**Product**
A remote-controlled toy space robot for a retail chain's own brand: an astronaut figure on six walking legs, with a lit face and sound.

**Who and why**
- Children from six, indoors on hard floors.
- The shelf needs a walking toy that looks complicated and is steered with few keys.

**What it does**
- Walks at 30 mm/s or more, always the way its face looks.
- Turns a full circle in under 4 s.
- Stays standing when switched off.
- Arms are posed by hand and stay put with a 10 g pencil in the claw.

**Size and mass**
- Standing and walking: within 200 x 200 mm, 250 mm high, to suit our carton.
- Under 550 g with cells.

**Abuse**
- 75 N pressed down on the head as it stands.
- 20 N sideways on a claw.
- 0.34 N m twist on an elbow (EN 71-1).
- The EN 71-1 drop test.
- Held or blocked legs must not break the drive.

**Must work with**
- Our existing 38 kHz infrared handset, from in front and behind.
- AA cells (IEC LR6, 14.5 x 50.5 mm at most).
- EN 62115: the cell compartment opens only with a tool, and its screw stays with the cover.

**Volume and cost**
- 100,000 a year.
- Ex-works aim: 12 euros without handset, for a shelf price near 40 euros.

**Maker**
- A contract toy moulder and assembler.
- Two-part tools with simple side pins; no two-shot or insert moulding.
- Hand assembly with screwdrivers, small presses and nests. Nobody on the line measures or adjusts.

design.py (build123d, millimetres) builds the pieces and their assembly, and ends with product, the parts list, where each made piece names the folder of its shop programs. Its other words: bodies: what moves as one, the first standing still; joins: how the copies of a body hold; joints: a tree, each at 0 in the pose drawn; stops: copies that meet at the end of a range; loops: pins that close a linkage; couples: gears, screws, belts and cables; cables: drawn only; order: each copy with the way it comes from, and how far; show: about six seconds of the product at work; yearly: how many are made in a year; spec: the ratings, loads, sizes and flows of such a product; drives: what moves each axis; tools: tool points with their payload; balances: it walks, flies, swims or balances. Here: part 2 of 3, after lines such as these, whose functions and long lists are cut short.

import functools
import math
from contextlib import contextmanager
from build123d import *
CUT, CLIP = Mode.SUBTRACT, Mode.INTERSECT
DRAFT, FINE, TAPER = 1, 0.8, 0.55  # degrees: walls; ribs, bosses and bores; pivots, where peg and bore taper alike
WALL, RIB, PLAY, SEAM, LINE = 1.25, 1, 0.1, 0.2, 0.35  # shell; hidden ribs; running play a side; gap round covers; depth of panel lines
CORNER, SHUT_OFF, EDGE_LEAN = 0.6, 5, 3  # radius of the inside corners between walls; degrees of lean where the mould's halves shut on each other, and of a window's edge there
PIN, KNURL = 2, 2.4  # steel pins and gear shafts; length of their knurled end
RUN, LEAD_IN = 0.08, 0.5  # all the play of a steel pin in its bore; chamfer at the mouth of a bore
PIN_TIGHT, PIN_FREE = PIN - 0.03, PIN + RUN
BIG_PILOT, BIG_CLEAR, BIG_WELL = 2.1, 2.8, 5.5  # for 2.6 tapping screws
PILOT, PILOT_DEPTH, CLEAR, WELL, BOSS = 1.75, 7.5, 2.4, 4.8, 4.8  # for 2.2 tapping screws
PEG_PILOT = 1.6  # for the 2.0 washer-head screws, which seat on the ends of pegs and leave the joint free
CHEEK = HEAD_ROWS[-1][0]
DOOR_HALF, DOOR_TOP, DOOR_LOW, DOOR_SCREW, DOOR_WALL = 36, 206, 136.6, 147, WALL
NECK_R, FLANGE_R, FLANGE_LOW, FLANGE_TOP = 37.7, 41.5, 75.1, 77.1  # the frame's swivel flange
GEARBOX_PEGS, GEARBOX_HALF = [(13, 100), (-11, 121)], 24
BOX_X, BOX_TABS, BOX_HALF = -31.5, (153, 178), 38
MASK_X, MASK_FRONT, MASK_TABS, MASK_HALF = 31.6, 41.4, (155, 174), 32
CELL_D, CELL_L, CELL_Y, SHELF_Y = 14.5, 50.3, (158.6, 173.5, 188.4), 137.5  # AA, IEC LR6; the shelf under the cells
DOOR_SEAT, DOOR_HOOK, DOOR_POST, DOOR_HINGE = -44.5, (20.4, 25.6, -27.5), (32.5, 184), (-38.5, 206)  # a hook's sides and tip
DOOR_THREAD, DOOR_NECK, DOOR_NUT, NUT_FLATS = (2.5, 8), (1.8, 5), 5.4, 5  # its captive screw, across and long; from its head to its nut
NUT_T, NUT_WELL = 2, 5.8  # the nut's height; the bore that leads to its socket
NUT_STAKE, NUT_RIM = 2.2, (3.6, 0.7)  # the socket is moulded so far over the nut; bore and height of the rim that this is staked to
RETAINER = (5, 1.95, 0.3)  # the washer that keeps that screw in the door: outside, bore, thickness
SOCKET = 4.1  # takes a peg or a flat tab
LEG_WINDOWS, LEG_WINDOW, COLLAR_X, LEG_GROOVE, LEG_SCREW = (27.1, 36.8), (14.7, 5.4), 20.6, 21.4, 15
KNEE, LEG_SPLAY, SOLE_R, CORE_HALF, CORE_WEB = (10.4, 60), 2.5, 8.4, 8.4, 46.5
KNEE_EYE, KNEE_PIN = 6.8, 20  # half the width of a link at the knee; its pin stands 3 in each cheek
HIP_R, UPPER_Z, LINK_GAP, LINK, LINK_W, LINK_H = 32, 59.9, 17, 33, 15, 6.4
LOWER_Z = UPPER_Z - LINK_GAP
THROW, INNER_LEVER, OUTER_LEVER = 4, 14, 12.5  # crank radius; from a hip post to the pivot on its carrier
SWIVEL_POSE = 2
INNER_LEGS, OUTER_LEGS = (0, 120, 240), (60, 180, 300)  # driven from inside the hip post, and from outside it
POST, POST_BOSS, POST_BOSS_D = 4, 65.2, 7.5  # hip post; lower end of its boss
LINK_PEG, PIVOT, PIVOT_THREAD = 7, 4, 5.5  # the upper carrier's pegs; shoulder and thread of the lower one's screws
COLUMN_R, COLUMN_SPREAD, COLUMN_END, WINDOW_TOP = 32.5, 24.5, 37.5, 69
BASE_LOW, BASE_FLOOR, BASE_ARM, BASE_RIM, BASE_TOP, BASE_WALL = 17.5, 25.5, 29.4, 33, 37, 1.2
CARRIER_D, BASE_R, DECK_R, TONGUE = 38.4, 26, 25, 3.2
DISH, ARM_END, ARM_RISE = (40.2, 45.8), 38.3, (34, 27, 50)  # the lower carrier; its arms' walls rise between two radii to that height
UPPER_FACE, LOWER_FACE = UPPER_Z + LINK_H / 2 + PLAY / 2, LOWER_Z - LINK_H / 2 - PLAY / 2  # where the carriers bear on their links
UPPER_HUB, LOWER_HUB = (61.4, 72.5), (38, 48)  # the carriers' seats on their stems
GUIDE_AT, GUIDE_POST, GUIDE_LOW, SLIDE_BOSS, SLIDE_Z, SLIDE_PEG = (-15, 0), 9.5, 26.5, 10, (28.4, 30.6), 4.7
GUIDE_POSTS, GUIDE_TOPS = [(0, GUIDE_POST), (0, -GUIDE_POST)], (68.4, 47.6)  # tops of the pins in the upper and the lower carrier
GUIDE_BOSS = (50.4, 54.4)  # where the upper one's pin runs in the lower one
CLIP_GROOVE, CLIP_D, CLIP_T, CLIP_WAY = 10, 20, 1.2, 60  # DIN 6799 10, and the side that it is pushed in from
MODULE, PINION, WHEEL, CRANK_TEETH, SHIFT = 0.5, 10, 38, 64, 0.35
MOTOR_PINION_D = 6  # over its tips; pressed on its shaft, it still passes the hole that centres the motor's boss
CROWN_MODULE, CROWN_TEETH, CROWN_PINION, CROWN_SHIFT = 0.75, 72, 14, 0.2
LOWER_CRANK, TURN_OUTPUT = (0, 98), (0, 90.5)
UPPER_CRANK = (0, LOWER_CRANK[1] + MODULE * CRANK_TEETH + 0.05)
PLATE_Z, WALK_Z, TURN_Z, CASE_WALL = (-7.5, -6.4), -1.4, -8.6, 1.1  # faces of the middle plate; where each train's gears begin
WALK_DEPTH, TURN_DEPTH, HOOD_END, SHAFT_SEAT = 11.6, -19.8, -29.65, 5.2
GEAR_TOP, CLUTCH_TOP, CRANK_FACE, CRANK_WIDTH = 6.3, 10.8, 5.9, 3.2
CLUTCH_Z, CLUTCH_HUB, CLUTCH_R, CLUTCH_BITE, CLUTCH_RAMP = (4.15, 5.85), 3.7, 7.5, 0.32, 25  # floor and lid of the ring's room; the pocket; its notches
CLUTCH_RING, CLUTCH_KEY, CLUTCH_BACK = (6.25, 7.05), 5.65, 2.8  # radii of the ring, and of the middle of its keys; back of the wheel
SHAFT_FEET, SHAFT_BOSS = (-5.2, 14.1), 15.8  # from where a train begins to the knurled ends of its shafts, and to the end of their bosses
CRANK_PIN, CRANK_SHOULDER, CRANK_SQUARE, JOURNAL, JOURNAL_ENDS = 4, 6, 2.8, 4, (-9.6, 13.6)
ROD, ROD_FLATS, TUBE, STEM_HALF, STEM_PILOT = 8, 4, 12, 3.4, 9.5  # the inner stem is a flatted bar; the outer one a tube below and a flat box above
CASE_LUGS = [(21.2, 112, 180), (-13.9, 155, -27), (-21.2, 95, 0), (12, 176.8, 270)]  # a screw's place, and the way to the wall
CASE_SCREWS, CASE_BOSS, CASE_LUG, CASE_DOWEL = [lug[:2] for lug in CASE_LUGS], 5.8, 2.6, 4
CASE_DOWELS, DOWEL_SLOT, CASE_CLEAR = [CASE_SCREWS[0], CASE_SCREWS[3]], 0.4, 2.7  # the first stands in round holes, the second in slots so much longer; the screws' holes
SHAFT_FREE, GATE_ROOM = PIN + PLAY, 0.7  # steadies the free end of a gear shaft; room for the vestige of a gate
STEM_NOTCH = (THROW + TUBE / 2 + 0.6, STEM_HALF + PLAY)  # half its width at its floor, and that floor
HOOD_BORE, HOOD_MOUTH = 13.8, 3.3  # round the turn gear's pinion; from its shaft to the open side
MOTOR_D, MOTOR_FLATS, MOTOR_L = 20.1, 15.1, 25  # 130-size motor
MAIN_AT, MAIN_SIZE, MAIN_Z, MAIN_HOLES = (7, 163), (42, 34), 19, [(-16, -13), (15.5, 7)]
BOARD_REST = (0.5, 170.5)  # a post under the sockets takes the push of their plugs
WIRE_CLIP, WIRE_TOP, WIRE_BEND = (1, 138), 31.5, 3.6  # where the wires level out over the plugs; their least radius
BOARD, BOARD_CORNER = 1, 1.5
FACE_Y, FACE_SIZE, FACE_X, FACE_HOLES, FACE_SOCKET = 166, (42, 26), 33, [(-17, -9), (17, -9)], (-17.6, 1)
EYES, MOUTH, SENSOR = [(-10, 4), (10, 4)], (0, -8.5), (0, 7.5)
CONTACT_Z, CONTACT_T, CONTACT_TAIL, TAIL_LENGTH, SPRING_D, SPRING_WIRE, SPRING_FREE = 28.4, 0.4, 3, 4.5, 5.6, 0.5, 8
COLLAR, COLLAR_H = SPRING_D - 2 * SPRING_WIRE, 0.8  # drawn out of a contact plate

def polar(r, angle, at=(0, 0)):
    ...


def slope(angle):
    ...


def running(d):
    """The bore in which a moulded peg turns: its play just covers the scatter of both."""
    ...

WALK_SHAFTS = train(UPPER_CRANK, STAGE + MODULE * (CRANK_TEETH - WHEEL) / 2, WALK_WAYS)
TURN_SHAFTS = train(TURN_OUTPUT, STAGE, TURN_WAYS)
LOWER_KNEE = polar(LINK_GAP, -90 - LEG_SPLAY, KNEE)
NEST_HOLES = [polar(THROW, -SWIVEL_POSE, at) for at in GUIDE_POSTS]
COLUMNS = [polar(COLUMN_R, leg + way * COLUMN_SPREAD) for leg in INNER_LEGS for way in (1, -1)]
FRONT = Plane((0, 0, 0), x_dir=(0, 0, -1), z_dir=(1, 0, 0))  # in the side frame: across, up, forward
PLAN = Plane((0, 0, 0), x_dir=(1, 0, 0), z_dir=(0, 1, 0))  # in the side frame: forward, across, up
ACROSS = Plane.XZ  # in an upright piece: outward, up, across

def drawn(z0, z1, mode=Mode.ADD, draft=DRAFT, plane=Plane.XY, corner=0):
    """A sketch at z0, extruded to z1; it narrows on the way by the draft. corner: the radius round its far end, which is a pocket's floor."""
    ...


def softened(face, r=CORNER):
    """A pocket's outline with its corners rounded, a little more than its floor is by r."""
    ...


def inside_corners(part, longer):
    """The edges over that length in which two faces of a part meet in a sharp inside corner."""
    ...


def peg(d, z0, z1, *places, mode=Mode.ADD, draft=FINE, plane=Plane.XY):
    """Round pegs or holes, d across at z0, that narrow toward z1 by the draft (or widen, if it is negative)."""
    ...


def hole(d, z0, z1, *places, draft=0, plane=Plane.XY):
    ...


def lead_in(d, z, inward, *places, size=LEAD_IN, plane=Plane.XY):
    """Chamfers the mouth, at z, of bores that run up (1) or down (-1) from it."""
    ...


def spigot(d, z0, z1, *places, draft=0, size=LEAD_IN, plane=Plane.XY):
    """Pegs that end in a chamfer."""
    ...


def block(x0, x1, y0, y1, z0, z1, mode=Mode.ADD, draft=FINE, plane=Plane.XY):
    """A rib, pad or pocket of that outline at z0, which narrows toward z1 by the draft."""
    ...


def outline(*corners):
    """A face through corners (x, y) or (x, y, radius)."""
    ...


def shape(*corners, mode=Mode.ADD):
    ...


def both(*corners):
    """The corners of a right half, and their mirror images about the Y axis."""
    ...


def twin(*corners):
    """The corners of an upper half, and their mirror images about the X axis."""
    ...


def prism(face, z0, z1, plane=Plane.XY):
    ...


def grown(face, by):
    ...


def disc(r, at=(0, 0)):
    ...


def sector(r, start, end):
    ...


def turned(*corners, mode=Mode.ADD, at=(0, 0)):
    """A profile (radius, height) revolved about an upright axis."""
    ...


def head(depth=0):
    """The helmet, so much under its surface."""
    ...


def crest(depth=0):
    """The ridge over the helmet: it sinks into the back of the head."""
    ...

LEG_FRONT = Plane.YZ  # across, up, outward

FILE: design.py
def make_leg_core():
    half, heel, toe = CORE_HALF, (SOLE_R, SOLE_R), [(10.7, 2.8), (13.4, 5.4), (15.2, 10), (18.8, 25)]
    with BuildPart() as core:
        with drawn(-half, half, draft=0, plane=ACROSS):
            shape((0.25, SOLE_R), *toe, (20.2, 33), (20.2, 48.6, 2), (15.4, 53, 3), (14.6, 62.8, 3), (SOLE_R, 63.4), (2, 62.6, 2), (2, 24), (0.6, 20))
            with Locations(heel):
                Circle(SOLE_R)
            shape((10.3, -1), (22, -1), (22, 25), *toe[::-1], mode=CUT)
        with drawn(-1, 70, CLIP, 0):
            shape(*twin((-1, half - 0.15), (SOLE_R, half - 0.01), (22, half - 0.25)))
        with drawn(0, 17.4, CUT, FINE, LEG_FRONT):  # room for the links
            shape(*both((7.25, 24.5), (7.25, 39), (KNEE_EYE + 0.2, 40), (KNEE_EYE + 0.2, CORE_WEB + 1)))
        block(-6.7, 6.7, 31.5, CORE_WEB + 1, 17.4, 18.9, CUT, plane=LEG_FRONT)
        for end in (0, 22):
            with drawn(SOLE_R, end, CUT, -FINE, LEG_FRONT):
                shape(*both((KNEE_EYE + PLAY / 2, CORE_WEB), (KNEE_EYE + PLAY / 2, 70)))
        for x, z in (KNEE, LOWER_KNEE):  # bosses that take the whole knurl of a knee pin
            for end in (x - 2.6, x + 2.6):
                with drawn(SOLE_R, end, draft=FINE, plane=LEG_FRONT):
                    for way in (1, -1):
                        shape(*((way * y, z + dz) for y, dz in ((7.5, -2.7), (KNEE_PIN / 2, -2.3), (KNEE_PIN / 2, 2.3), (7.5, 2.7))))
        with drawn(22, 2.6, CUT, FINE, LEG_FRONT):
            shape(*both((7, 4.4), (7, 23.2)))
        block(-6.6, 6.6, 6.4, 18.8, 2.6, 1.6, CUT, plane=LEG_FRONT)
        block(-6.6, 6.6, 2.3, 6, 22, 5.6, CUT, plane=LEG_FRONT)
        peg(WELL + 2.2, 11, 1.2, (0, LEG_SCREW), draft=-FINE, plane=LEG_FRONT)
        hole(WELL, -1, 9.4, (0, LEG_SCREW), draft=FINE, plane=LEG_FRONT)
        hole(CLEAR, 9, 11, (0, LEG_SCREW), plane=LEG_FRONT)
        hole(PIN_TIGHT, -KNEE_PIN / 2, KNEE_PIN / 2, KNEE, LOWER_KNEE, plane=ACROSS)
        lead_in(PIN_TIGHT, -KNEE_PIN / 2, 1, KNEE, LOWER_KNEE, size=0.3, plane=ACROSS)
        for y in (-4.4, 0, 4.4):  # tread
            notch = Plane((SOLE_R, y, SOLE_R), x_dir=(-1, 0, 0), z_dir=(0, 0, -1)) * outline((SOLE_R - 0.7, 0), (SOLE_R + 0.3, 0.9), (SOLE_R + 0.3, -0.9))
            add(Solid.revolve(notch, 155, Axis((SOLE_R, y, SOLE_R), (0, -1, 0))).rotate(Axis((SOLE_R, y, SOLE_R), (0, 1, 0)), 24), mode=CUT)
    return core.part


def link_bar(plan, start, end):
    """A link's bar, parted at half height, and rounded about the pins at start and end (None: square)."""
    for way in (1, -1):
        with drawn(0, way * LINK_H / 2):
            add(plan)
    r = LINK_H / 2 + 0.02
    with drawn(-10, 10, CLIP, 0, ACROSS):
        with Locations((((start if start is not None else -20) + end) / 2, 0)):
            SlotCenterToCenter(end - (start if start is not None else -20), 2 * r)
    hole(PIN_FREE, -10, 10, (end, 0), plane=ACROSS)


def link_pockets(*pockets, corner=CORNER):
    """Cores a link out from above and below, down to a web."""
    for way in (1, -1):
        with drawn(way * LINK_H / 2, way * RIB / 2, CUT, 0, corner=corner):
            add([softened(f, corner) for f in pockets])


def knee_end(at):
    return (at - 12.5, LINK_W / 2), (at - 10.5, KNEE_EYE), (at + 4, KNEE_EYE)


def make_pinned_link():
    """From the hip post to the knee."""
    with BuildPart() as link:
        link_bar(outline(*twin((4.8, 0), (4.8, 3.7), (-4, 3.7), (-4, LINK_W / 2), *knee_end(LINK))[1:]), 0, LINK)
        link_pockets(*[outline(*twin((x, w), (x + 5, w))) for x, w in ((6.1, 6.2), (12.3, 6.2), (18.5, 5.6), (24.7, 5.6))])
        hole(PIN_TIGHT, -10, 10, plane=ACROSS)
    return link.part


def make_slotted_link():
    """From the upper carrier to the knee. Its slot runs on the hip post, which is its fulcrum; the post's boss dips into the recess above."""
    end = LINK + INNER_LEVER
    slot, recess = (Pos(INNER_LEVER, 0) * SlotCenterToCenter(2 * THROW + 0.8, width).face() for width in (running(POST), POST_BOSS_D + 1.1))
    with BuildPart() as link:
        link_bar(outline(*twin((-5.4, 5.2, 4), (4, LINK_W / 2), *knee_end(end))), None, end)
        for way in (1, -1):
            with drawn(way * LINK_H / 2, way * RIB, CUT):
                add(recess)
        with drawn(RIB, RIB / 2, CUT):
            add(grown(recess, -0.1))
        with drawn(-RIB, RIB, CUT, 0):
            add(slot)
        web = outline(*twin((9, 6.4), (29.6, 6.4))) - grown(recess, 1) - outline(*twin((20, 0.6), (32, 0.6)))
        link_pockets(*[f for f in web.faces() if f.area > 5], corner=0.4)  # these run out in slots 1.1 wide
        link_pockets(outline(*twin((30.8, 5.6), (36.6, 5.6))), outline(*twin((37.8, 5.6), (43.6, 5.6))))
        hole(running(LINK_PEG), LINK_H / 2, -LINK_H / 2, draft=TAPER)
        lead_in(running(LINK_PEG), LINK_H / 2, -1)
    return link.part


def make_push_link():
    """From an arm of the lower carrier to the knee; it turns on a shoulder screw from below."""
    end, heel = LINK - OUTER_LEVER, ARM_END + 0.5 - HIP_R - OUTER_LEVER
    with BuildPart() as link:
        link_bar(outline(*twin((heel, 1.2), (heel + 2.2, LINK_W / 2, 1), *knee_end(end))), None, end)
        link_pockets(outline(*twin((4.6, 5.6), (10.2, 5.6))), outline(*twin((11.4, 5.6), (17.1, 5.6))))
        with drawn(LINK_H / 2, WALL - LINK_H / 2, CUT):
            for way in (1, -1):
                shape((heel + 1.5, way * 0.8), (heel + 3.2, way * 6.2), (3.4, way * 6.2), (3.4, way * 0.8))
        peg(BOSS + 0.6, LINK_H / 2, WALL - LINK_H / 2, draft=-FINE)
        hole(BIG_PILOT, -LINK_H, LINK_H)
        lead_in(BIG_PILOT, -LINK_H / 2, 1, size=0.3)
    return link.part


def hip_hub():
    for way in (1, -1):
        peg(5.2, 0, way * 3.65, plane=ACROSS)


def make_long_post():
    """Turns in the frame and in the bottom plate; origin at the hip pin."""
    with BuildPart() as post:
        turned((0, BASE_RIM - LOWER_Z + 0.15), (POST / 2, BASE_RIM - LOWER_Z + 0.15, 0.8), (POST / 2, WINDOW_TOP + 4 - LOWER_Z - 0.15, 0.8), (0, WINDOW_TOP + 4 - LOWER_Z - 0.15))
        hip_hub()
        hole(PIN_FREE, -4, 4, plane=ACROSS)
    return post.part


def make_short_post():
    """Hangs in the frame by a screw; origin at the hip pin."""
    collar, top = POST_BOSS - PLAY - UPPER_Z, FLANGE_TOP + PLAY - UPPER_Z
    with BuildPart() as post:
        turned((0, -1), (POST / 2, -1), (POST / 2, collar - 1.3), (3.1, collar - 1.2), (3.1, collar - 0.05), (POST / 2, collar), (POST / 2 - (top - collar) * slope(TAPER), top, 0.3), (0, top))
        hip_hub()
        hole(PIN_FREE, -4, 4, plane=ACROSS)
        hole(PEG_PILOT, top, top - PILOT_DEPTH)
    return post.part


def crown_tooth():
    """A face-gear tooth: at each radius, the rack that the pinion asks for there."""
    pitch, base = CROWN_MODULE * CROWN_TEETH / 2, math.cos(math.radians(20))
    sections = []
    for r in (pitch - 0.8, pitch + 1.2):
        angle, line = math.acos(base * pitch / r), r * CROWN_PINION / CROWN_TEETH
        thick = math.pi * r / CROWN_TEETH - line * tooth_angle(CROWN_MODULE, CROWN_PINION, CROWN_SHIFT, line) - 0.08
        heights = (CROWN_ROOT - 0.05, CROWN_ROOT + 1.5)
        halves = [thick - (z - TURN_OUTPUT[1] + line) * math.tan(angle) for z in heights]
        sections.append(Wire.make_polygon([(r, -halves[0], heights[0]), (r, halves[0], heights[0]), (r, halves[1], heights[1]), (r, -halves[1], heights[1])]))
    return Solid.make_loft(sections, ruled=True)


CROWN_ROOT = TURN_OUTPUT[1] - CROWN_MODULE * (CROWN_PINION / 2 + CROWN_SHIFT + 1.15)


def make_leg_frame():
    pitch, deck = CROWN_MODULE * CROWN_TEETH / 2, FLANGE_TOP - 1.6
    posts = [polar(HIP_R, a) for a in INNER_LEGS + OUTER_LEGS]
    with BuildPart() as frame:
        turned((DECK_R, deck), (31.6, deck), (32, 53.4), (33.6, 53.4, 0.6), (36.9, WINDOW_TOP), (NECK_R - 0.05, 71.4), (NECK_R, FLANGE_LOW), (FLANGE_R, FLANGE_LOW, 0.3), (FLANGE_R, FLANGE_TOP, 0.3),
               (pitch + 1.4, FLANGE_TOP), (pitch + 1.3, CROWN_ROOT), (pitch - 0.9, CROWN_ROOT), (pitch - 1, FLANGE_TOP), (DECK_R, FLANGE_TOP))
        window = prism(outline(*both((11.9, 50), (11.1, WINDOW_TOP, 1.5))), 25, 42, Plane.YZ)
        add([Rot(0, 0, a) * window for a in INNER_LEGS + OUTER_LEGS], mode=CUT)
        with drawn(FLANGE_TOP, WINDOW_TOP + 1.2, CUT):  # pockets between posts and columns
            add([sector(36.05, leg + way * middle - half, leg + way * middle + half) - disc(32.8) for leg in INNER_LEGS for way in (1, -1) for middle, half in ((13, 5), (42, 10))])
        for d, end, places in ((POST_BOSS_D, POST_BOSS, posts), (5.7, COLUMN_END, COLUMNS)):
            spigot(d + 2 * (FLANGE_TOP - end) * slope(FINE), FLANGE_TOP, end, *places, draft=FINE)
        hole(3.9, FLANGE_TOP, COLUMN_END + 8.5, *COLUMNS, draft=FINE)
        hole(PILOT, COLUMN_END, COLUMN_END + 7, *COLUMNS, draft=0.5)
        hole(running(POST), WINDOW_TOP + 4, POST_BOSS, *posts[:3], draft=-TAPER)
        hole(POST + PLAY, FLANGE_TOP, WINDOW_TOP + 5.4, *posts[:3])
        hole(running(POST), POST_BOSS, FLANGE_TOP, *posts[3:], draft=TAPER)
        lead_in(running(POST), POST_BOSS, 1, *posts, size=0.3)
        tooth = crown_tooth()
        add([Rot(0, 0, 360 * k / CROWN_TEETH - SWIVEL_POSE) * tooth for k in range(CROWN_TEETH)])
    return frame.part


def base_arm(depth=0, corner=0):
    """An arm of the bottom plate, so much under its surface. Its flanks run beside the lower carrier's arms, 1.8 clear of them at full throw."""
    with BuildPart() as arm:
        with drawn(BASE_TOP + depth, BASE_ARM + depth, corner=corner):
            shape(*twin((17 + depth * 1.15, 2.7), (26 + depth * 0.58, 18.3 - depth, 3), (34.5 - depth / 2, 18.3 - depth, 4 - depth), (39.5 - depth, 5, 8)))
        add(prism(outline(*both((12 - depth / 2, BASE_ARM + depth - 0.5), (20 - depth, BASE_TOP - 1.5 + depth / 2), (20 - depth, 45))), 10, 45, Plane.YZ), mode=CLIP)
    return arm.part

def make_bottom_plate():
    posts, wall, guides = [polar(HIP_R, a) for a in INNER_LEGS], BASE_WALL, [(SLIDE_BOSS, 0), (-SLIDE_BOSS, 0)]
    with BuildPart() as plate:
        turned((0, BASE_LOW), (14.2, BASE_LOW, 1), (16.5, BASE_LOW + 3, 3), (16.7, BASE_FLOOR - 1.5, CORNER), (BASE_R - 1, BASE_FLOOR + 0.5, 2), (BASE_R, BASE_RIM), (0, BASE_RIM))
        add([Rot(0, 0, a) * base_arm() for a in INNER_LEGS])
        hole(49.9, BASE_RIM, 45)
        turned((0, BASE_LOW + wall), (12.8, BASE_LOW + wall, CORNER), (15.3, BASE_LOW + 3.8, CORNER), (15.5, BASE_FLOOR - 0.5, CORNER + wall), (24, BASE_FLOOR + 1.6, CORNER), (24.9, BASE_RIM + 1), (0, BASE_RIM + 1), mode=CUT)
        add([Rot(0, 0, a) * base_arm(wall, CORNER) for a in INNER_LEGS], mode=CUT)
        add([Pos(*polar(15.4, 45 * k), BASE_LOW - 3.4) * Solid.make_sphere(4.2) for k in range(8)], mode=CUT)  # scallops round the boss
        peg(8.2, COLUMN_END + 3, BASE_TOP, *COLUMNS, draft=-DRAFT)
        add([Solid.make_cone(4.35, 4.2, BASE_TOP - BASE_ARM, Plane((*c, BASE_ARM))) & Rot(0, 0, INNER_LEGS[k // 2]) * base_arm(wall / 2) for k, c in enumerate(COLUMNS)])
        hole(5.85, COLUMN_END, COLUMN_END + 3, *COLUMNS, draft=-DRAFT)
        lead_in(5.95, COLUMN_END + 3, -1, *COLUMNS, size=0.4)
        hole(WELL, BASE_ARM - 1, COLUMN_END - 1.5, *COLUMNS, draft=FINE)
        hole(CLEAR, BASE_ARM, COLUMN_END, *COLUMNS)
        peg(6.8, COLUMN_END + 1, BASE_ARM + 1, *posts, draft=-FINE)
        hole(running(POST), BASE_RIM, COLUMN_END + 1, *posts, draft=-TAPER)
        lead_in(running(POST), COLUMN_END + 1, -1, *posts, size=0.8)
        peg(6.4, SLIDE_Z[0], BASE_LOW + 1, *guides, draft=-FINE)  # the cross slide runs on these
        spigot(SLIDE_PEG, SLIDE_Z[0], SLIDE_Z[1] + PLAY, *guides, size=0.3)
        hole(PEG_PILOT, SLIDE_Z[1] + PLAY, BASE_LOW + 3, *guides, draft=0.5)
        for y in (3, -3):  # the carrier guide rests on these ribs, and the plunger pins pass them by 1
            block(-THROW - 2, THROW + 2, y - RIB / 2, y + RIB / 2, GUIDE_LOW, BASE_LOW + 1, draft=-FINE)
        hole(CLEAR, BASE_LOW, BASE_LOW + wall, *NEST_HOLES)  # two pins of the assembly nest hold the guide in line through these
    return plate.part


def make_cross_slide():
    """Slides fore and aft on the bottom plate."""
    with BuildPart() as slide:
        with drawn(*SLIDE_Z, draft=0):
            for at, turn in ((SLIDE_BOSS, 0), (GUIDE_POST, 90)):
                SlotCenterToCenter(2 * (at + THROW), 8.6, rotation=turn)
            for at, turn in ((SLIDE_BOSS, 0), (GUIDE_POST, 90)):
                with PolarLocations(at, 2, turn):
                    SlotCenterToCenter(2 * THROW + 1, SLIDE_PEG + PLAY, mode=CUT)
    return slide.part


def make_carrier_guide():
    """The lower carrier's two pins plunge through its bushes, so that the carrier cannot turn. They push it level with its slots, and it cannot tip.."""
    with BuildPart() as guide:
        with drawn(GUIDE_LOW, SLIDE_Z[0] - PLAY, draft=0):
            Rectangle(4.4, 2 * GUIDE_POST)
            with Locations(*GUIDE_POSTS):
                Circle(3.5)
        spigot(SLIDE_PEG, SLIDE_Z[0] - PLAY, SLIDE_Z[1] + 0.8, *GUIDE_POSTS, size=0.3)
        hole(PIN_FREE, GUIDE_LOW, SLIDE_Z[1] + 0.8, *GUIDE_POSTS)
        lead_in(PIN_FREE, SLIDE_Z[1] + 0.8, -1, *GUIDE_POSTS, size=0.6)
    return guide.part


def star(*corners, legs):
    """Three arms of that half outline, in one face."""
    arms = [Rot(0, 0, a) * outline(*twin(*corners)) for a in legs]
    return (arms[0] + arms[1:]).face()


def make_upper_carrier():
    """Three troughs, each with a peg for a slotted link. The link bears up against the trough's ears, which carry its leg's moment."""
    low, top, at = UPPER_FACE, UPPER_HUB[1] - 0.2, HIP_R - INNER_LEVER
    pegs, end, clear = [polar(at, a) for a in INNER_LEGS], low - LINK_H - PLAY, HIP_R - POST_BOSS_D / 2 - THROW - 0.8
    with BuildPart() as carrier:
        with drawn(low, top):
            add(star((0, 5.6), (clear + 2, 5.6, 1), (clear, 1.2), legs=INNER_LEGS))
        with drawn(top, low + 1.6, CUT):
            add(star((0, 4), (clear + 3, 4), legs=INNER_LEGS))
        add([Rot(0, 0, a) * prism(outline((at - 3, top), (clear + 3, low + 3), (clear + 3, top + 1), (at - 3, top + 1)), -7, 7, ACROSS) for a in INNER_LEGS], mode=CUT)
        peg(TUBE + 3.6, low, UPPER_HUB[0])
        peg(TUBE + 3.6, low, UPPER_HUB[1])
        fillet(inside_corners(carrier, 5).filter_by_position(Axis.Z, low + 1, top - 1), CORNER)
        peg(8.6, low, low + 4.4, *pegs)
        with drawn(low, low + 3):
            with Locations((GUIDE_AT[0] / 2, 0)):
                SlotCenterToCenter(-GUIDE_AT[0], 5.6)
        peg(5, low, GUIDE_TOPS[0], GUIDE_AT)
        peg(LINK_PEG + 0.8, low, low - 0.4, *pegs, draft=45)  # strengthens the root
        spigot(LINK_PEG, low, end, *pegs, draft=TAPER, size=0.3)
        hole(BIG_PILOT, low - 1, end, *pegs, draft=-TAPER)
        hole(BIG_PILOT, low - 1, low + 2, *pegs)
        hole(5, low + 4.4, low + 2, *pegs, draft=FINE)
        hole(PIN_TIGHT, low, top, GUIDE_AT)
        hole(running(TUBE), *UPPER_HUB[::-1], draft=TAPER)
        lead_in(running(TUBE), UPPER_HUB[1], -1, size=0.4)
    return carrier.part


def make_lower_carrier():
    """Three troughs run through the dish to the hub; a tongue at the end of each lies under a push link."""
    low, (outer, inner, top), at = LOWER_HUB[0], ARM_RISE, HIP_R + OUTER_LEVER
    pivots, (relief, boss) = [polar(at, a) for a in OUTER_LEGS], GUIDE_BOSS
    with BuildPart() as carrier:
        peg(CARRIER_D, *DISH, draft=DRAFT)
        hole(CARRIER_D - 2.4, DISH[1], DISH[0] + 1.1, draft=DRAFT)
        with drawn(low, top):
            add(star((0, LINK_W / 2), (ARM_END, LINK_W / 2), legs=OUTER_LEGS))
        with drawn(top, low + 1.2, CUT):
            add(star((0, 6.3), (ARM_END - 1.5, 6.3), legs=OUTER_LEGS))
        add([Rot(0, 0, a) * prism(outline((inner, top), (outer, DISH[1]), (at, DISH[1]), (at, top + 1), (inner, top + 1)), -8, 8, ACROSS) for a in OUTER_LEGS], mode=CUT)
        for z, draft in ((LOWER_FACE, 0), (LOWER_FACE - TONGUE, DRAFT)):
            with drawn(low, z, draft=draft):
                add([Rot(0, 0, a) * outline(*twin((ARM_END - 5, 7.2), (ARM_END + 1, 7.2), (at + 3.6, 2.6, 2))) for a in OUTER_LEGS])
        hole(PIVOT + RUN, LOWER_FACE - TONGUE, LOWER_FACE, *pivots)
        lead_in(PIVOT + RUN, LOWER_FACE - TONGUE, 1, *pivots, size=0.3)
        peg(ROD + 3.8, *LOWER_HUB)
        for a in INNER_LEGS:  # these pass the walls' load to the hub
            block(ROD / 2, 7.6, -1.4, 1.4, low, LOWER_HUB[1] - 0.2, plane=Plane.XY.rotated((0, 0, a)))
        hole(running(ROD), *LOWER_HUB[::-1], draft=TAPER)
        lead_in(running(ROD), LOWER_HUB[1], -1, size=0.3)
        peg(6, low, boss, GUIDE_AT)  # the upper carrier's pin slides in this
        hole(3.2, low, relief, GUIDE_AT, draft=FINE)
        hole(PIN_FREE, low, boss, GUIDE_AT)
        lead_in(PIN_FREE, boss, -1, GUIDE_AT, size=0.8)
        peg(5.2, low, GUIDE_TOPS[1], *GUIDE_POSTS)
        hole(PIN_TIGHT, low, GUIDE_TOPS[1], *GUIDE_POSTS)
    return carrier.part


# ---------------------------------------------------------------- gearbox
def tooth_angle(module, teeth, shift, r):
    """Half the angle that an involute tooth spans at that radius; pressure angle 20 degrees."""
    base, alpha = module * teeth / 2 * math.cos(math.radians(20)), math.radians(20)
    at = math.acos(min(base / r, 1))
    return (math.pi / 2 + 2 * shift * math.tan(alpha) - 0.07) / teeth + math.tan(alpha) - alpha - math.tan(at) + at


def gear(teeth, shift=0, module=MODULE, phase=0, tip=None):
    """A spur gear's outline, with a tooth on X. The wheels' teeth are long, so that they stay in mesh with the shafts 0.2 too far apart."""
    root, tip = module * (teeth / 2 + shift - 1.35), tip or module * (teeth / 2 + shift + (0.8 if shift else 1.1))
    foot = max(root, module * teeth / 2 * math.cos(math.radians(20)))
    flank = [(r, math.degrees(tooth_angle(module, teeth, shift, r))) for r in (foot, (foot + tip) / 2, tip)]
    edges = []
    for k in range(teeth):
        at = phase + 360 * k / teeth
        up, down = ([polar(r, at + way * a) for r, a in flank] for way in (-1, 1))
        edges += [Edge.make_three_point_arc(*up), Edge.make_line(up[2], down[2]), Edge.make_three_point_arc(*down[::-1])]
        following = polar(foot, at + 360 / teeth - flank[0][1])
        gap = [down[0], polar(root, at + flank[0][1]), polar(root, at + 360 / teeth - flank[0][1]), following] if foot > root else [down[0], following]
        edges += [Edge.make_line(a, b) for a, b in zip(gap, gap[1:])]
    return Face(Wire(edges))


def make_motor_pinion():
    with BuildPart() as pinion:
        add(prism(gear(PINION, SHIFT, tip=MOTOR_PINION_D / 2), 0, 4))
        hole(PIN - 0.1, 0, 4)  # pressed on the motor's shaft, as its maker asks
    return pinion.part


def make_compound_gear():
    with BuildPart() as wheel:
        add([prism(gear(WHEEL), 0, 2.3), prism(gear(PINION, SHIFT), 2.3, GEAR_TOP)])
        hole(PIN_FREE, 0, GEAR_TOP)
    return wheel.part


def make_clutch_wheel():
    """Its hub runs on the shaft, between the middle plate and the pinion; its pocket has twelve V notches for the clutch ring."""
    tip, top = CLUTCH_R + CLUTCH_BITE + 0.1, CLUTCH_Z[1] - PLAY / 2
    with BuildPart() as wheel:
        add(prism(gear(WHEEL), CLUTCH_BACK, top))
        with drawn(top, CLUTCH_Z[0] - PLAY / 2, CUT, 0):
            Circle(CLUTCH_R)
            with PolarLocations(0, 12):
                shape(*twin((tip, 0), (tip - 0.7, 0.7 / slope(CLUTCH_RAMP))))
        with drawn(CLUTCH_Z[0], CLUTCH_Z[0] - 0.5, CUT, 0):  # the gates of ring and pinion pass in this groove
            Circle(CLUTCH_RING[0])
            Circle(CLUTCH_HUB - 0.6, mode=CUT)
        peg(CLUTCH_HUB, 0, top, draft=0)
        hole(PIN_FREE, 0, top)
        lead_in(PIN_FREE, 0, 1, size=0.2)
    return wheel.part


def make_clutch_ring():
    """Acetal, which keeps its stiffness in damp air. Its two bumps lie slack in the notches; greased, at about 22 mN m either way round, it goes oval and jumps them, and its keys slide in the pinion."""
    with BuildPart() as clutch:
        with drawn(CLUTCH_Z[0], CLUTCH_Z[1] - PLAY, draft=0):
            Circle(CLUTCH_RING[1])
            Circle(CLUTCH_RING[0], mode=CUT)
            with PolarLocations(CLUTCH_R + CLUTCH_BITE - 0.6, 2):
                Circle(0.6)
            with PolarLocations(CLUTCH_KEY, 2, 90):
                Rectangle(1.6, 2)
    return clutch.part


def make_clutch_pinion():
    """Two slots take the clutch ring's keys, and a lid keeps the ring in the wheel."""
    with BuildPart() as pinion:
        with drawn(*CLUTCH_Z, draft=0):
            Circle(CLUTCH_RING[0] - CLUTCH_BITE - PLAY)
            with PolarLocations(CLUTCH_KEY, 2, 90):
                Rectangle(2, 2 + PLAY, mode=CUT)
        peg(2 * CLUTCH_RING[1], CLUTCH_Z[1], CLUTCH_Z[1] + 0.7, draft=0)
        add(prism(gear(PINION, SHIFT), CLUTCH_Z[1], CLUTCH_TOP))
        hole(CLUTCH_HUB + PLAY, *CLUTCH_Z)
        hole(PIN_FREE, CLUTCH_Z[0], CLUTCH_TOP)
    return pinion.part


def make_turn_gear():
    """Its pinion walks round the crown gear on the leg frame."""
    end = TURN_Z - HOOD_END - 0.15
    with BuildPart() as wheel:
        add(prism(gear(WHEEL), 6.8, 10.3))
        peg(12.6, 10.3, end - 4.5)
        add(prism(gear(CROWN_PINION, CROWN_SHIFT, CROWN_MODULE), end - 4.5, end))
        hole(9.6, 6.8, end - 6.1, draft=FINE)
        peg(4.6, 6.8, end - 6, draft=-FINE)
        peg(3.8, 6.8, 2.65, draft=0)
        hole(PIN_FREE, 2, end)
    return wheel.part


def crank_web(z0, z1, shoulder):
    """One web of a crank, and the shoulder on it that carries the outer stem."""
    with drawn(z0, z1):
        with Locations((THROW / 2, 0)):
            SlotCenterToCenter(THROW, CRANK_SHOULDER + 1.2)
    spigot(CRANK_SHOULDER, z1, shoulder, (THROW, 0), size=0.3)


def make_crank_gear():
    """Half a crankshaft: the steel crank pin is pressed into its square socket."""
    back, shoulder, half = CRANK_FACE + CRANK_WIDTH, ROD_FLATS / 2 + PLAY, CRANK_SQUARE / 2 - 0.015
    with BuildPart() as crank:
        add(prism(gear(CRANK_TEETH, phase=90 / CRANK_TEETH), CRANK_FACE, back))
        with drawn(back, CRANK_FACE + 1.3, CUT, 0):
            Circle(13.8)
            Circle(3.2, mode=CUT)
        spigot(JOURNAL, back, JOURNAL_ENDS[1])
        crank_web(CRANK_FACE, STEM_HALF + PLAY, shoulder)
        block(THROW - half, THROW + half, -half, half, shoulder, CRANK_FACE + 1.3, CUT, 0)
        hole(1.8, STEM_HALF, back - 0.6, (-0.4, 0), draft=FINE)
        hole(1.6, CRANK_FACE, back, (0, 12), (0, -12))  # timing holes: all four stand in one line when both cranks point forward
    return crank.part


def make_crank_cheek():
    """The other half of a crankshaft, which runs in the middle plate."""
    back, shoulder, half = PLATE_Z[1] + PLAY, -ROD_FLATS / 2 - PLAY, CRANK_SQUARE / 2 - 0.015
    with BuildPart() as cheek:
        crank_web(back, -STEM_HALF - PLAY, shoulder)
        spigot(JOURNAL, back, JOURNAL_ENDS[0])
        block(THROW - half, THROW + half, -half, half, back, shoulder, CUT, 0)
        hole(1.8, -STEM_HALF, back - 1, (-0.4, 0), draft=FINE)
    return cheek.part


def make_crank_pin():
    """Steel, for it carries the whole toy in mid-stride. It passes through the stems, and its square ends are pressed into crank gear and cheek; origin at its middle."""
    shoulder, end, half = ROD_FLATS / 2 + PLAY, -PLATE_Z[1] - 0.4, CRANK_SQUARE / 2
    with BuildPart() as pin:
        peg(CRANK_PIN, -shoulder, shoulder, draft=0)
        for way in (1, -1):
            for z0, z1, draft in ((shoulder, end - 0.3, 0), (end - 0.3, end, 45)):
                block(-half, half, -half, half, way * z0, way * z1, draft=draft)
    return pin.part


def flatted(d, flats, y0, y1):
    """A round bar along Y with two flats."""
    return prism(disc(d / 2) & outline(*twin((-d, flats / 2), (d, flats / 2))), y0, y1, PLAN)


def make_inner_stem():
    """Hangs on the upper crank, and the lower crank's pin runs in its slot, which keeps it upright. It carries the lower carrier; origin at the crank pin."""
    shoulder, end = LOWER_HUB[1] + PLAY / 2 - UPPER_CRANK[1], LOWER_HUB[0] - PLAY / 2 - UPPER_CRANK[1]
    with BuildPart() as stem:
        add(flatted(ROD, ROD_FLATS, shoulder, ROD / 2))
        with drawn(-ROD, ROD, CLIP, 0):  # its round head passes the clutch wheel
            shape((-ROD / 2 - 0.1, shoulder), (ROD / 2 + 0.1, shoulder), (ROD / 2 + 0.1, ROD / 2, ROD / 2), (-ROD / 2 - 0.1, ROD / 2, ROD / 2))
        peg(TUBE - 0.6, shoulder, shoulder + 1.2, draft=0, plane=PLAN)
        spigot(ROD, shoulder, end, draft=TAPER, plane=PLAN)
        hole(running(CRANK_PIN), -ROD, ROD)
        with drawn(-ROD, ROD, CUT, 0):
            with Locations((0, LOWER_CRANK[1] - UPPER_CRANK[1])):
                SlotCenterToCenter(4 * THROW + 1, running(CRANK_PIN), rotation=90)
        hole(BIG_PILOT, end, end + STEM_PILOT, plane=PLAN)
    return stem.part


STEM_END, STEM_TUBE, STEM_TOP = UPPER_HUB[0] - 3.6 - LOWER_CRANK[1], UPPER_HUB[1] + 1.4 - LOWER_CRANK[1], 16
TUBE_END = STEM_TUBE - 1.5
STEM_WINDOWS = [(STEM_TUBE + 1.5, -5.4), (5.4, STEM_TOP - 3)]


def make_outer_stem():
    """Hangs on the lower crank, slides on the inner stem and carries the upper carrier; origin at the crank pin."""
    collar, top, r = UPPER_HUB[1] + PLAY / 2 - LOWER_CRANK[1], UPPER_HUB[0] - PLAY / 2 - LOWER_CRANK[1], TUBE / 2
    groove, tip = top - CLIP_T - 0.05, r - (collar - top) * slope(TAPER)  # for a DIN 6799 10 clip
    with BuildPart() as stem:
        profile = outline((0, STEM_END), (tip, STEM_END, 0.4), (tip, groove), (CLIP_GROOVE / 2, groove), (CLIP_GROOVE / 2, top), (tip, top), (r, collar), (r + 1.4, collar), (r + 1.4, STEM_TUBE), (0, STEM_TUBE))
        add(Rot(-90, 0, 0) * Rot(0, 0, 37) * Solid.revolve(Plane.XZ * profile, 360, Axis.Z))
        for way in (1, -1):
            block(0.3 - r, r - 0.3, STEM_TUBE - 0.3, STEM_TOP, 0, way * STEM_HALF)
        for y0, y1 in STEM_WINDOWS:  # the inner stem bears only at the two ends and round the crank
            block(-ROD / 2 - 0.3, ROD / 2 + 0.3, y0, y1, STEM_HALF, -running(ROD_FLATS) / 2, CUT)
        add(flatted(running(ROD), running(ROD_FLATS), STEM_END, STEM_TOP), mode=CUT)
        hole(running(ROD), STEM_END, TUBE_END, plane=PLAN)
        hole(running(CRANK_SHOULDER), -r, r)
    return stem.part


def case_outline():
    return outline((-18.6, 78.6, 18.4), (18.6, 78.6, 18.4), (18.6, 134, 8), (26.8, 152, 6), (26.8, 174.2, 6), (-1, 174.2, 8), (-18.6, 140, 10), (-18.6, 124.4, 2), (-33.7, 124.4, 7), (-33.7, 99.8, 7), (-18.6, 99.8, 2))


def motor_outline(at, by):
    with BuildSketch(mode=Mode.PRIVATE) as can:
        Circle(MOTOR_D / 2 + by)
        Rectangle(MOTOR_FLATS + 2 * by, 30, mode=CLIP)
    return Pos(*at) * can.face()


def case_lugs():
    """Each is as wide where it meets the wall as round its screw."""
    return [Pos(*polar(1.7, way, (x, y))) * Rot(0, 0, way) * outline(*twin((-1.7 - CASE_BOSS / 2, CASE_BOSS / 2, CASE_BOSS / 2 - 0.2), (2.4, CASE_BOSS / 2))) for x, y, way in CASE_LUGS]


def dowel_seats(z0, z1):
    """A round hole for the first dowel and, for the second, a slot that points at it: the cases may shrink unlike each other."""
    (x0, y0), (x1, y1) = CASE_DOWELS
    hole(CASE_DOWEL + PLAY, z0, z1, (x0, y0))
    with drawn(z0, z1, CUT, 0):
        with Locations((x1, y1)):
            SlotCenterToCenter(DOWEL_SLOT, CASE_DOWEL + PLAY, rotation=math.degrees(math.atan2(y1 - y0, x1 - x0)))


def gear_case(seam, floor, motor, shafts, base, lugs):
    """A cup from the middle plate to its floor, with lugs of that height, a socket for the other train's motor, bosses for its own shafts, and pegs for the body."""
    way = math.copysign(1, floor - seam)
    back, end = floor + way * CASE_WALL, seam + way * (MOTOR_L + PLAY)
    with drawn(seam, back, draft=FINE, corner=CORNER + CASE_WALL / 2):
        add(case_outline())
    with drawn(floor, end + way * CASE_WALL, draft=FINE):
        add(motor_outline(motor, 1.4))
    peg(6.6, floor, way * GEARBOX_HALF, *GEARBOX_PEGS)
    spigot(SOCKET, way * GEARBOX_HALF, way * (GEARBOX_HALF + 4.5), *GEARBOX_PEGS, draft=FINE)
    peg(5.2, floor, base + way * SHAFT_BOSS, *shafts)
    with drawn(seam, seam + way * lugs):
        add(case_lugs())
    with drawn(seam, floor, CUT, FINE, corner=CORNER):
        add(grown(case_outline(), -CASE_WALL))
    with drawn(floor, end, CUT, FINE):
        add(motor_outline(motor, 0.17))
    for end_z, draft in ((floor + way * LEAD_IN, 45), (floor - way * 2 * CORNER, -FINE)):  # the motor's lead-in, and its way past the rounded corner
        with drawn(floor, end_z, CUT, draft):
            add(motor_outline(motor, 0.5))
    block(motor[0] - 12, motor[0] + 3.4, motor[1] - 13, motor[1] + 13, end, end + way * 2, CUT, 0)  # leaves a ledge beside the motor's terminals
    hole(3.6, floor, way * (GEARBOX_HALF - 1.4), *GEARBOX_PEGS, draft=FINE)
    for at, top in zip(shafts, (CLUTCH_TOP, GEAR_TOP)):
        peg(4, base + way * (top + 0.15), back, at, draft=-FINE)
        bore = SHAFT_FREE if way > 0 else PIN_TIGHT  # the walk case is the lid, and drops over its shafts
        hole(bore, base + way * top, base + way * (SHAFT_BOSS - 0.9 if way > 0 else SHAFT_FEET[1]), at)
        lead_in(bore, base + way * (top + 0.15), way, at, size=0.4)


def stem_notch():
    """The stems leave the walk case here, guided sideways by its floor."""
    half, floor = STEM_NOTCH
    return prism(outline(*both((half + (floor - PLATE_Z[1]) * slope(SHUT_OFF), PLATE_Z[1]), (half, floor, CORNER))), -86, -74, ACROSS)


def make_walk_case():
    cranks, posts = (LOWER_CRANK, UPPER_CRANK), [(MAIN_AT[0] + x, MAIN_AT[1] + y) for x, y in MAIN_HOLES]
    thrust = CRANK_FACE + CRANK_WIDTH + PLAY
    with BuildPart() as case:
        x, y = WIRE_CLIP  # grips four wires, and keeps them off the crown gear
        block(x - 2, x + 2, y - 1.1, y + 1.1, WALK_DEPTH + 0.5, WIRE_TOP + 4.2)
        block(x - 0.5, x + 0.5, y - 2, y + 2, WIRE_TOP + 4.2, WIRE_TOP - 0.5, CUT, 0)
        gear_case(PLATE_Z[1], WALK_DEPTH, TURN_SHAFTS[3], WALK_SHAFTS[1:3], WALK_Z, CASE_LUG)
        for end in (thrust, JOURNAL_ENDS[1]):
            peg(JOURNAL + 3, WALK_DEPTH, end, *cranks)
        hole(running(JOURNAL), thrust, JOURNAL_ENDS[1], *cranks)
        lead_in(running(JOURNAL), thrust, 1, *cranks, size=0.3)
        peg(BOSS + 0.2, WALK_DEPTH, MAIN_Z, *posts)
        peg(2.4, WALK_DEPTH, MAIN_Z, BOARD_REST)
        hole(PILOT, MAIN_Z, WALK_DEPTH, *posts, draft=FINE)
        hole(CASE_CLEAR, PLATE_Z[1], PLATE_Z[1] + CASE_LUG, *CASE_SCREWS)
        dowel_seats(PLATE_Z[1], PLATE_Z[1] + 1.3)
        add(stem_notch(), mode=CUT)
    return case.part


def hood(d, end):
    """Covers the turn gear's pinion; its open side, toward the crown gear, leans."""
    mouth = [(TURN_OUTPUT[1] - HOOD_MOUTH + (HOOD_END - z) * slope(SHUT_OFF), z) for z in (TURN_DEPTH + 1, end - 1)]
    with BuildPart() as cover:
        peg(d, TURN_DEPTH, end, TURN_OUTPUT)
        add(prism(outline(*mouth, *((y + d, z) for y, z in mouth[::-1])), -d, d, Plane.YZ), mode=CLIP)
    return cover.part


def turn_window():
    return outline((-15, 127, 2), (15, 127, 2), (15, 136, 2), (20, 148, 2), (5.6, 150, 2), (5.6, 170.4, 2), (0.6, 170.4, 2), (-15, 140, 4))


def make_turn_case():
    with BuildPart() as case:
        gear_case(PLATE_Z[0], TURN_DEPTH, WALK_SHAFTS[3], TURN_SHAFTS[1:3], TURN_Z, 8)
        add(hood(HOOD_BORE + 3, HOOD_END - 2))
        hole(HOOD_BORE, TURN_DEPTH, HOOD_END - GATE_ROOM, TURN_OUTPUT, draft=FINE)
        peg(3.4, HOOD_END, HOOD_END - 1, TURN_OUTPUT, draft=-FINE)  # the turn gear runs against this, and its gate passes round it
        peg(5.2, HOOD_END - 1, HOOD_END - SHAFT_SEAT, TURN_OUTPUT)
        hole(PIN_TIGHT, HOOD_END, HOOD_END - SHAFT_SEAT, TURN_OUTPUT)
        spigot(CASE_DOWEL, PLATE_Z[0], PLATE_Z[1] + 1.1, *CASE_DOWELS, size=0.3)  # these locate the plate and the walk case
        hole(CLEAR, PLATE_Z[0], PLATE_Z[1] + 1.1, *CASE_DOWELS)
        hole(PILOT + 0.05, PLATE_Z[0], PLATE_Z[0] - 8, *CASE_SCREWS, draft=TAPER)
        with drawn(TURN_DEPTH, TURN_DEPTH - CASE_WALL, CUT, 0):  # nothing runs behind this window
            add(turn_window())
    return case.part


def make_middle_plate():
    """Closes the turn case, and carries the walk train's shafts and the cranks' second bearings."""
    (left, right), cranks = PLATE_Z, (LOWER_CRANK, UPPER_CRANK)
    with BuildPart() as plate:
        with drawn(left, right, draft=0):
            add([case_outline(), *case_lugs()])
        peg(4.6, WALK_Z - 0.15, right, *WALK_SHAFTS[1:3], draft=-2)
        hole(PIN_TIGHT, WALK_Z + SHAFT_FEET[0], WALK_Z, *WALK_SHAFTS[1:3])
        for at, end in zip(TURN_SHAFTS, (TURN_Z - 2.5, TURN_Z + 0.15, TURN_Z + 0.15)):
            peg(3.8, end, left, at, draft=-FINE)
            hole(SHAFT_FREE, end, right, at)
            lead_in(SHAFT_FREE, end, 1, at, size=0.4)
        peg(JOURNAL + 2.6, JOURNAL_ENDS[0], left, *cranks, draft=-FINE)
        hole(running(JOURNAL), JOURNAL_ENDS[0], right, *cranks)
        lead_in(running(JOURNAL), right, -1, *cranks, size=0.3)
        block(-THROW - 3, THROW + 3, 81.6, 82.8, -STEM_HALF - PLAY, right, draft=-FINE)  # guides the outer stem sideways
        hole(6.2, left, right, WALK_SHAFTS[3], TURN_SHAFTS[3])  # centres a motor's boss
        hole(CASE_CLEAR, left, right, *CASE_SCREWS)
        dowel_seats(left, right)
        hole(16, left, right, (5, 114))  # saves weight
    return plate.part


# ---------------------------------------------------------------- cell box, face and boards
CELL_FLOOR = BOX_X + CELL_D / 2 + 0.15
NUT_X = DOOR_SEAT - WALL + DOOR_NUT
CONTACT_SLOTS = [(way * (CONTACT_Z - CONTACT_T / 2), y) for way in (1, -1) for y in CELL_Y]


def box_front():
    """The front of the bulkhead that closes the battery compartment, from its shelf up; it steps forward over the cells to clear the door's hooks."""
    top = CELL_Y[2] + 7.5
    return [(BOX_X + 0.75, SHELF_Y - 0.7), (BOX_X + 0.75, top + 0.3), (CELL_FLOOR + RIB, top + 0.8), (CELL_FLOOR + RIB, 222)]

def cell_box_blank():
    """The box as moulded. With the door off, it leaves no gap over 0.6 to the works."""
    low, top, mouth = CELL_Y[0] - 7.5, CELL_Y[2] + 7.5, NUT_X + NUT_T + NUT_STAKE
    back = [(CELL_FLOOR, 222), (CELL_FLOOR, top + 1.85, CORNER), (BOX_X - 0.25, top + 1.43), (BOX_X - 0.25, SHELF_Y + 0.7, CORNER), (-50, SHELF_Y + 0.45), (-50, SHELF_Y - 0.45)]
    with BuildPart() as box:
        for x in (CELL_FLOOR + RIB, -39):
            block(-CONTACT_Z - 1.3, CONTACT_Z + 1.3, low - 1.2, top + 1.2, BOX_X, x, plane=FRONT)
        add(prism(outline(*box_front(), *back), -CHEEK, CHEEK))
        fillet(inside_corners(box, 40).filter_by_position(Axis.Y, low - 2, top), CORNER)
        add(head(DOOR_WALL + 0.4) + crest(DOOR_WALL + 0.4), mode=CLIP)
        for y in BOX_TABS:
            for way in (1, -1):  # clears the body's sockets
                block(*sorted((way * BOX_HALF, way * 50)), y - 3.45, y + 3.45, BOX_X - 1, BOX_X + 1, CUT, 0, FRONT)
            block(-BOX_HALF - 4, BOX_HALF + 4, y - 1.85, y + 1.85, BOX_X - 0.75, BOX_X + 0.75, draft=0, plane=FRONT)
        peg(8, DOOR_SEAT, BOX_X, (0, DOOR_SCREW), draft=-FINE, plane=FRONT)
        hole(RETAINER[0] + 2 * PLAY, DOOR_SEAT, DOOR_SEAT + RETAINER[2] + PLAY, (0, DOOR_SCREW), plane=FRONT)
        hole(BIG_CLEAR, DOOR_SEAT, NUT_X, (0, DOOR_SCREW), plane=FRONT)
        hole(NUT_WELL, mouth, BOX_X + 2, (0, DOOR_SCREW), draft=-FINE, plane=FRONT)
        with drawn(NUT_X, mouth, CUT, 0, FRONT):  # an ISO 4032 M2.5 nut is pressed in from the front
            with Locations((0, DOOR_SCREW)):
                RegularPolygon(NUT_FLATS / 2 - 0.02, 6, major_radius=False)
        block(-CONTACT_Z, CONTACT_Z, low, top, CELL_FLOOR, -45, CUT, -FINE, FRONT)
        fillet(inside_corners(box, 50).filter_by(Axis.Z).filter_by_position(Axis.Y, low - 0.1, top + 0.1), CORNER)  # the contacts stand in the corners at the ends
        for y in ((CELL_Y[0] + CELL_Y[1]) / 2, (CELL_Y[1] + CELL_Y[2]) / 2):  # cradles
            block(-20, 20, y - 2, y + 2, CELL_FLOOR, CELL_FLOOR - 3.4, draft=24, plane=FRONT)
        for z, y in CONTACT_SLOTS:
            block(*sorted((z + math.copysign(CONTACT_T / 2, z), z - math.copysign(0.8, z))), y - CONTACT_TAIL / 2 - PLAY, y + CONTACT_TAIL / 2 + PLAY, CELL_FLOOR, CELL_FLOOR + 2, CUT, 0, FRONT)
        for way in (1, -1):  # a finger reaches the cells here
            block(*sorted((way * 7, way * 26.6)), low - 3, top + 3, BOX_X - 1, -45, CUT, -FINE, FRONT)
    return box.part


def make_cell_box():
    """A hot punch melts the top of the nut's socket down to a rim, which takes the screwdriver's push."""
    face, (bore, high) = NUT_X + NUT_T, NUT_RIM
    with BuildPart() as box:
        add(cell_box_blank())
        peg(NUT_WELL + 1, face, face + high, (0, DOOR_SCREW), draft=0, plane=FRONT)
        hole(NUT_WELL, face + high, BOX_X, (0, DOOR_SCREW), plane=FRONT)
        hole(bore, face, face + high, (0, DOOR_SCREW), plane=FRONT)
    return box.part


def contact_outline(cells, tail=TAIL_LENGTH):
    """A contact plate for one cell or two, laid flat: X toward the floor of the box, which its tails pass."""
    pitch, floor, half = CELL_Y[1] - CELL_Y[0], CELL_FLOOR - BOX_X, CONTACT_TAIL / 2
    tip = (0.8,) if tail == TAIL_LENGTH else ()
    tails = [c for y in (k * pitch for k in range(cells)) for c in ((floor, y - half, 0.2), (floor + tail, y - half, *tip), (floor + tail, y + half, *tip), (floor, y + half, 0.2))]
    return [(-5, -5, 1.5), (floor, -5, 0.5), *tails, (floor, (cells - 1) * pitch + 5, 0.5), (-5, (cells - 1) * pitch + 5, 1.5)]


def contact_blank(cells, tail=TAIL_LENGTH):
    """At each cell a drawn collar meets the cell's button, or is spread inside the end coil of a spring."""
    collars = [(0, y - CELL_Y[0]) for y in CELL_Y[:cells]]
    with BuildPart() as blank:
        add(prism(outline(*contact_outline(cells, tail)), 0, CONTACT_T))
        peg(COLLAR, 0, -COLLAR_H, *collars, draft=0)
        hole(COLLAR - CONTACT_T, -COLLAR_H, CONTACT_T, *collars)
    return blank.part


def contact_plate(cells):
    """The plate as fitted, with its tails folded outward behind the floor."""
    x, r, half = CELL_FLOOR + RIB - BOX_X, 0.1, CONTACT_TAIL / 2
    z, tab = CONTACT_T + r, TAIL_LENGTH - RIB - math.pi / 2 * (r + CONTACT_T / 2)
    with BuildPart() as plate:
        add(contact_blank(cells, RIB))
        for y in (y - CELL_Y[0] for y in CELL_Y[:cells]):
            add(prism(Pos(x, z) * (sector(r + CONTACT_T, -90, 0) - disc(r)), -y - half, -y + half, ACROSS))
            add(prism(outline((y - half, z), (y + half, z), (y + half, z + tab, 0.8), (y - half, z + tab, 0.8)), x + r, x + r + CONTACT_T, Plane.YZ))
    return plate.part


def make_end_contact():
    return contact_plate(1)


def make_bridge_contact():
    return contact_plate(2)


SPRING_FITTED = 2 * (CONTACT_Z - CONTACT_T) - COLLAR_H - CELL_L


def make_cell_spring():
    with BuildPart() as spring:
        peg(SPRING_D, 0, SPRING_FITTED, draft=0)
        hole(SPRING_D - 2 * SPRING_WIRE, 0, SPRING_FITTED)
    return spring.part


def plug_notch(reach):
    """In the side of the face mask, and so far beyond it: for the face board's plug."""
    side = -FACE_SIZE[0] / 2 - 2
    with BuildPart() as notch:
        block(side - reach, side + 2.4, FACE_SOCKET[1] - 4.7, FACE_SOCKET[1] + 4.7, MASK_X - 1, FACE_X + BOARD + 3.6, draft=EDGE_LEAN)
    return notch.part


def make_face_mask():
    """Shapes the LEDs' light into eyes and a mouth; Z forward, origin on the robot's axis, level with the middle of the face board."""
    front, wide, high = MASK_FRONT, FACE_SIZE[0] + 4, FACE_SIZE[1] + 4
    with BuildPart() as mask:
        with drawn(MASK_X - 0.75, MASK_X + 0.75, draft=0):
            RectangleRounded(wide + 1, high + 1, 3.5)
            with Locations(*[(0, y - FACE_Y) for y in MASK_TABS]):
                Rectangle(2 * MASK_HALF, 5.4)
                Rectangle(2 * MASK_HALF + 8, 3.7)
        with drawn(MASK_X, front):
            RectangleRounded(wide, high, 3)
        with drawn(MASK_X - 0.75, front - 1.1, CUT):
            RectangleRounded(wide - 2.1, high - 2.1, 2)
        peg(BOSS, FACE_X + BOARD, front - 0.5, *FACE_HOLES, draft=-FINE)
        hole(PILOT, FACE_X + BOARD, front - 1.1, *FACE_HOLES)
        with drawn(front - 2, front, CUT, 0):
            with Locations(*EYES):
                SlotOverall(13, 9, rotation=90)
            with Locations(MOUTH):
                SlotOverall(16, 3.4)
            with Locations(SENSOR):
                Circle(3)
        add(plug_notch(6), mode=CUT)
    return mask.part


def bare_board(size, holes):
    with BuildPart() as board:
        with drawn(0, BOARD, draft=0):
            RectangleRounded(*size, BOARD_CORNER)
        hole(CLEAR, 0, BOARD, *holes)
    return board.part


def make_main_board():
    return bare_board(MAIN_SIZE, MAIN_HOLES)


def make_face_board():
    return bare_board(FACE_SIZE, FACE_HOLES)


# ---------------------------------------------------------------- bought parts
DC_MOTOR_D = 20.1  # can diameter
DC_MOTOR_FLATS = [15.1]  # thickness over the can's flats; none if it is round
DC_MOTOR_BODY = 25  # length of the can and its end cap
DC_MOTOR_CAP = 5  # length of the end cap
DC_MOTOR_TABS = 3  # length of the terminals behind it
DC_MOTOR_SHAFT = 2  # shaft diameter, round
DC_MOTOR_SHAFT_L = 9  # shaft's end from the front
DC_MOTOR_BOSS = 6.1  # boss round the shaft, diameter
DC_MOTOR_BOSS_H = 1.6  # boss height
DC_MOTOR_SCREWS = []  # threads in the front from the middle, along x; none if it is clamped
DC_MOTOR_THREAD = 0  # their thread
DC_MOTOR_VENTS = []  # cooling windows in the can, height; none if closed


def dc_motor_helper(width, top, length):
    with BuildSketch(Plane.XY.offset(top)) as outline:
        Circle(width / 2)
        for flats in DC_MOTOR_FLATS:
            Rectangle(width + 1, flats + width - DC_MOTOR_D, mode=Mode.INTERSECT)
    return extrude(outline.sketch, -length)


def make_dc_motor_motor():
    top = Align.CENTER, Align.CENTER, Align.MAX
    with BuildPart() as motor:
        add(dc_motor_helper(DC_MOTOR_D, 0, DC_MOTOR_BODY - DC_MOTOR_CAP))
        fillet(motor.faces().sort_by(Axis.Z)[-1].edges(), 0.9)  # the can is drawn from sheet
        add(dc_motor_helper(DC_MOTOR_D - 1, DC_MOTOR_CAP - DC_MOTOR_BODY, DC_MOTOR_CAP))  # plastic end cap
        Cylinder(DC_MOTOR_BOSS / 2, DC_MOTOR_BOSS_H, align=(Align.CENTER, Align.CENTER, Align.MIN))
        Cylinder(DC_MOTOR_SHAFT / 2 + 0.02, 2 * DC_MOTOR_BOSS_H + 2, mode=Mode.SUBTRACT)
        with Locations((0, 0, -DC_MOTOR_BODY)):
            Cylinder(DC_MOTOR_BOSS / 2, DC_MOTOR_TABS / 2, align=top)  # rear bearing
        with Locations((-DC_MOTOR_D * 0.33, 0, -DC_MOTOR_BODY), (DC_MOTOR_D * 0.33, 0, -DC_MOTOR_BODY)):
            Box(0.4, DC_MOTOR_D * 0.1, DC_MOTOR_TABS, align=top)  # terminals
        for x in DC_MOTOR_SCREWS:
            with Locations((x, 0, 0)):
                Cylinder(DC_MOTOR_THREAD / 2, 6, mode=Mode.SUBTRACT)
        for high in DC_MOTOR_VENTS:
            with Locations((0, DC_MOTOR_D / 2, -high), (0, -DC_MOTOR_D / 2, -high)):
                Box(DC_MOTOR_D * 0.35, 4, high, mode=Mode.SUBTRACT)
    return motor.part


def make_dc_motor_shaft():
    with BuildPart() as shaft:
        with Locations((0, 0, -DC_MOTOR_BOSS_H - 0.9)):
            Cylinder(DC_MOTOR_SHAFT / 2, DC_MOTOR_SHAFT_L + DC_MOTOR_BOSS_H + 0.9, align=(Align.CENTER, Align.CENTER, Align.MIN))
        chamfer(shaft.edges().group_by(Axis.Z)[-1], 0.2)
    return shaft.part


SPEAKER_D = 28  # outside diameter
SPEAKER_H = 5  # depth over all
SPEAKER_RIM = 2  # width of the gasket on the rim
SPEAKER_RIM_H = 0.6  # gasket thickness
SPEAKER_TRAY = 2.6  # basket depth, rim to floor
SPEAKER_FLOOR = 22  # diameter of the basket's floor
SPEAKER_CUP = 13.5  # magnet cup diameter
SPEAKER_VENT = 2.2  # vents in the floor


def make_speaker_basket():
    a, b, g = SPEAKER_D / 2 - SPEAKER_RIM - 0.8, SPEAKER_FLOOR / 2, -SPEAKER_RIM_H
    with BuildPart() as basket:
        with BuildSketch(Plane.XZ):  # 0.5 mm sheet, pressed to a tray with a flat rim
            with BuildLine():
                Polyline((0, -SPEAKER_TRAY), (b, -SPEAKER_TRAY), (a, g), (SPEAKER_D / 2, g), (SPEAKER_D / 2, g - 0.5), (a + 0.5, g - 0.5), (b + 0.4, -SPEAKER_TRAY - 0.5), (0, -SPEAKER_TRAY - 0.5), close=True)
            make_face()
        revolve(axis=Axis.Z)
        with PolarLocations((SPEAKER_CUP + SPEAKER_FLOOR) / 4, 6):
            Cylinder(SPEAKER_VENT / 2, 100, mode=Mode.SUBTRACT)
        with Locations((0, 0, -SPEAKER_H)):
            Cylinder(SPEAKER_CUP / 2, SPEAKER_H - SPEAKER_TRAY, align=(Align.CENTER, Align.CENTER, Align.MIN))  # the magnet in its cup
        fillet(basket.edges().group_by(Axis.Z)[0], 0.5)
    return basket.part
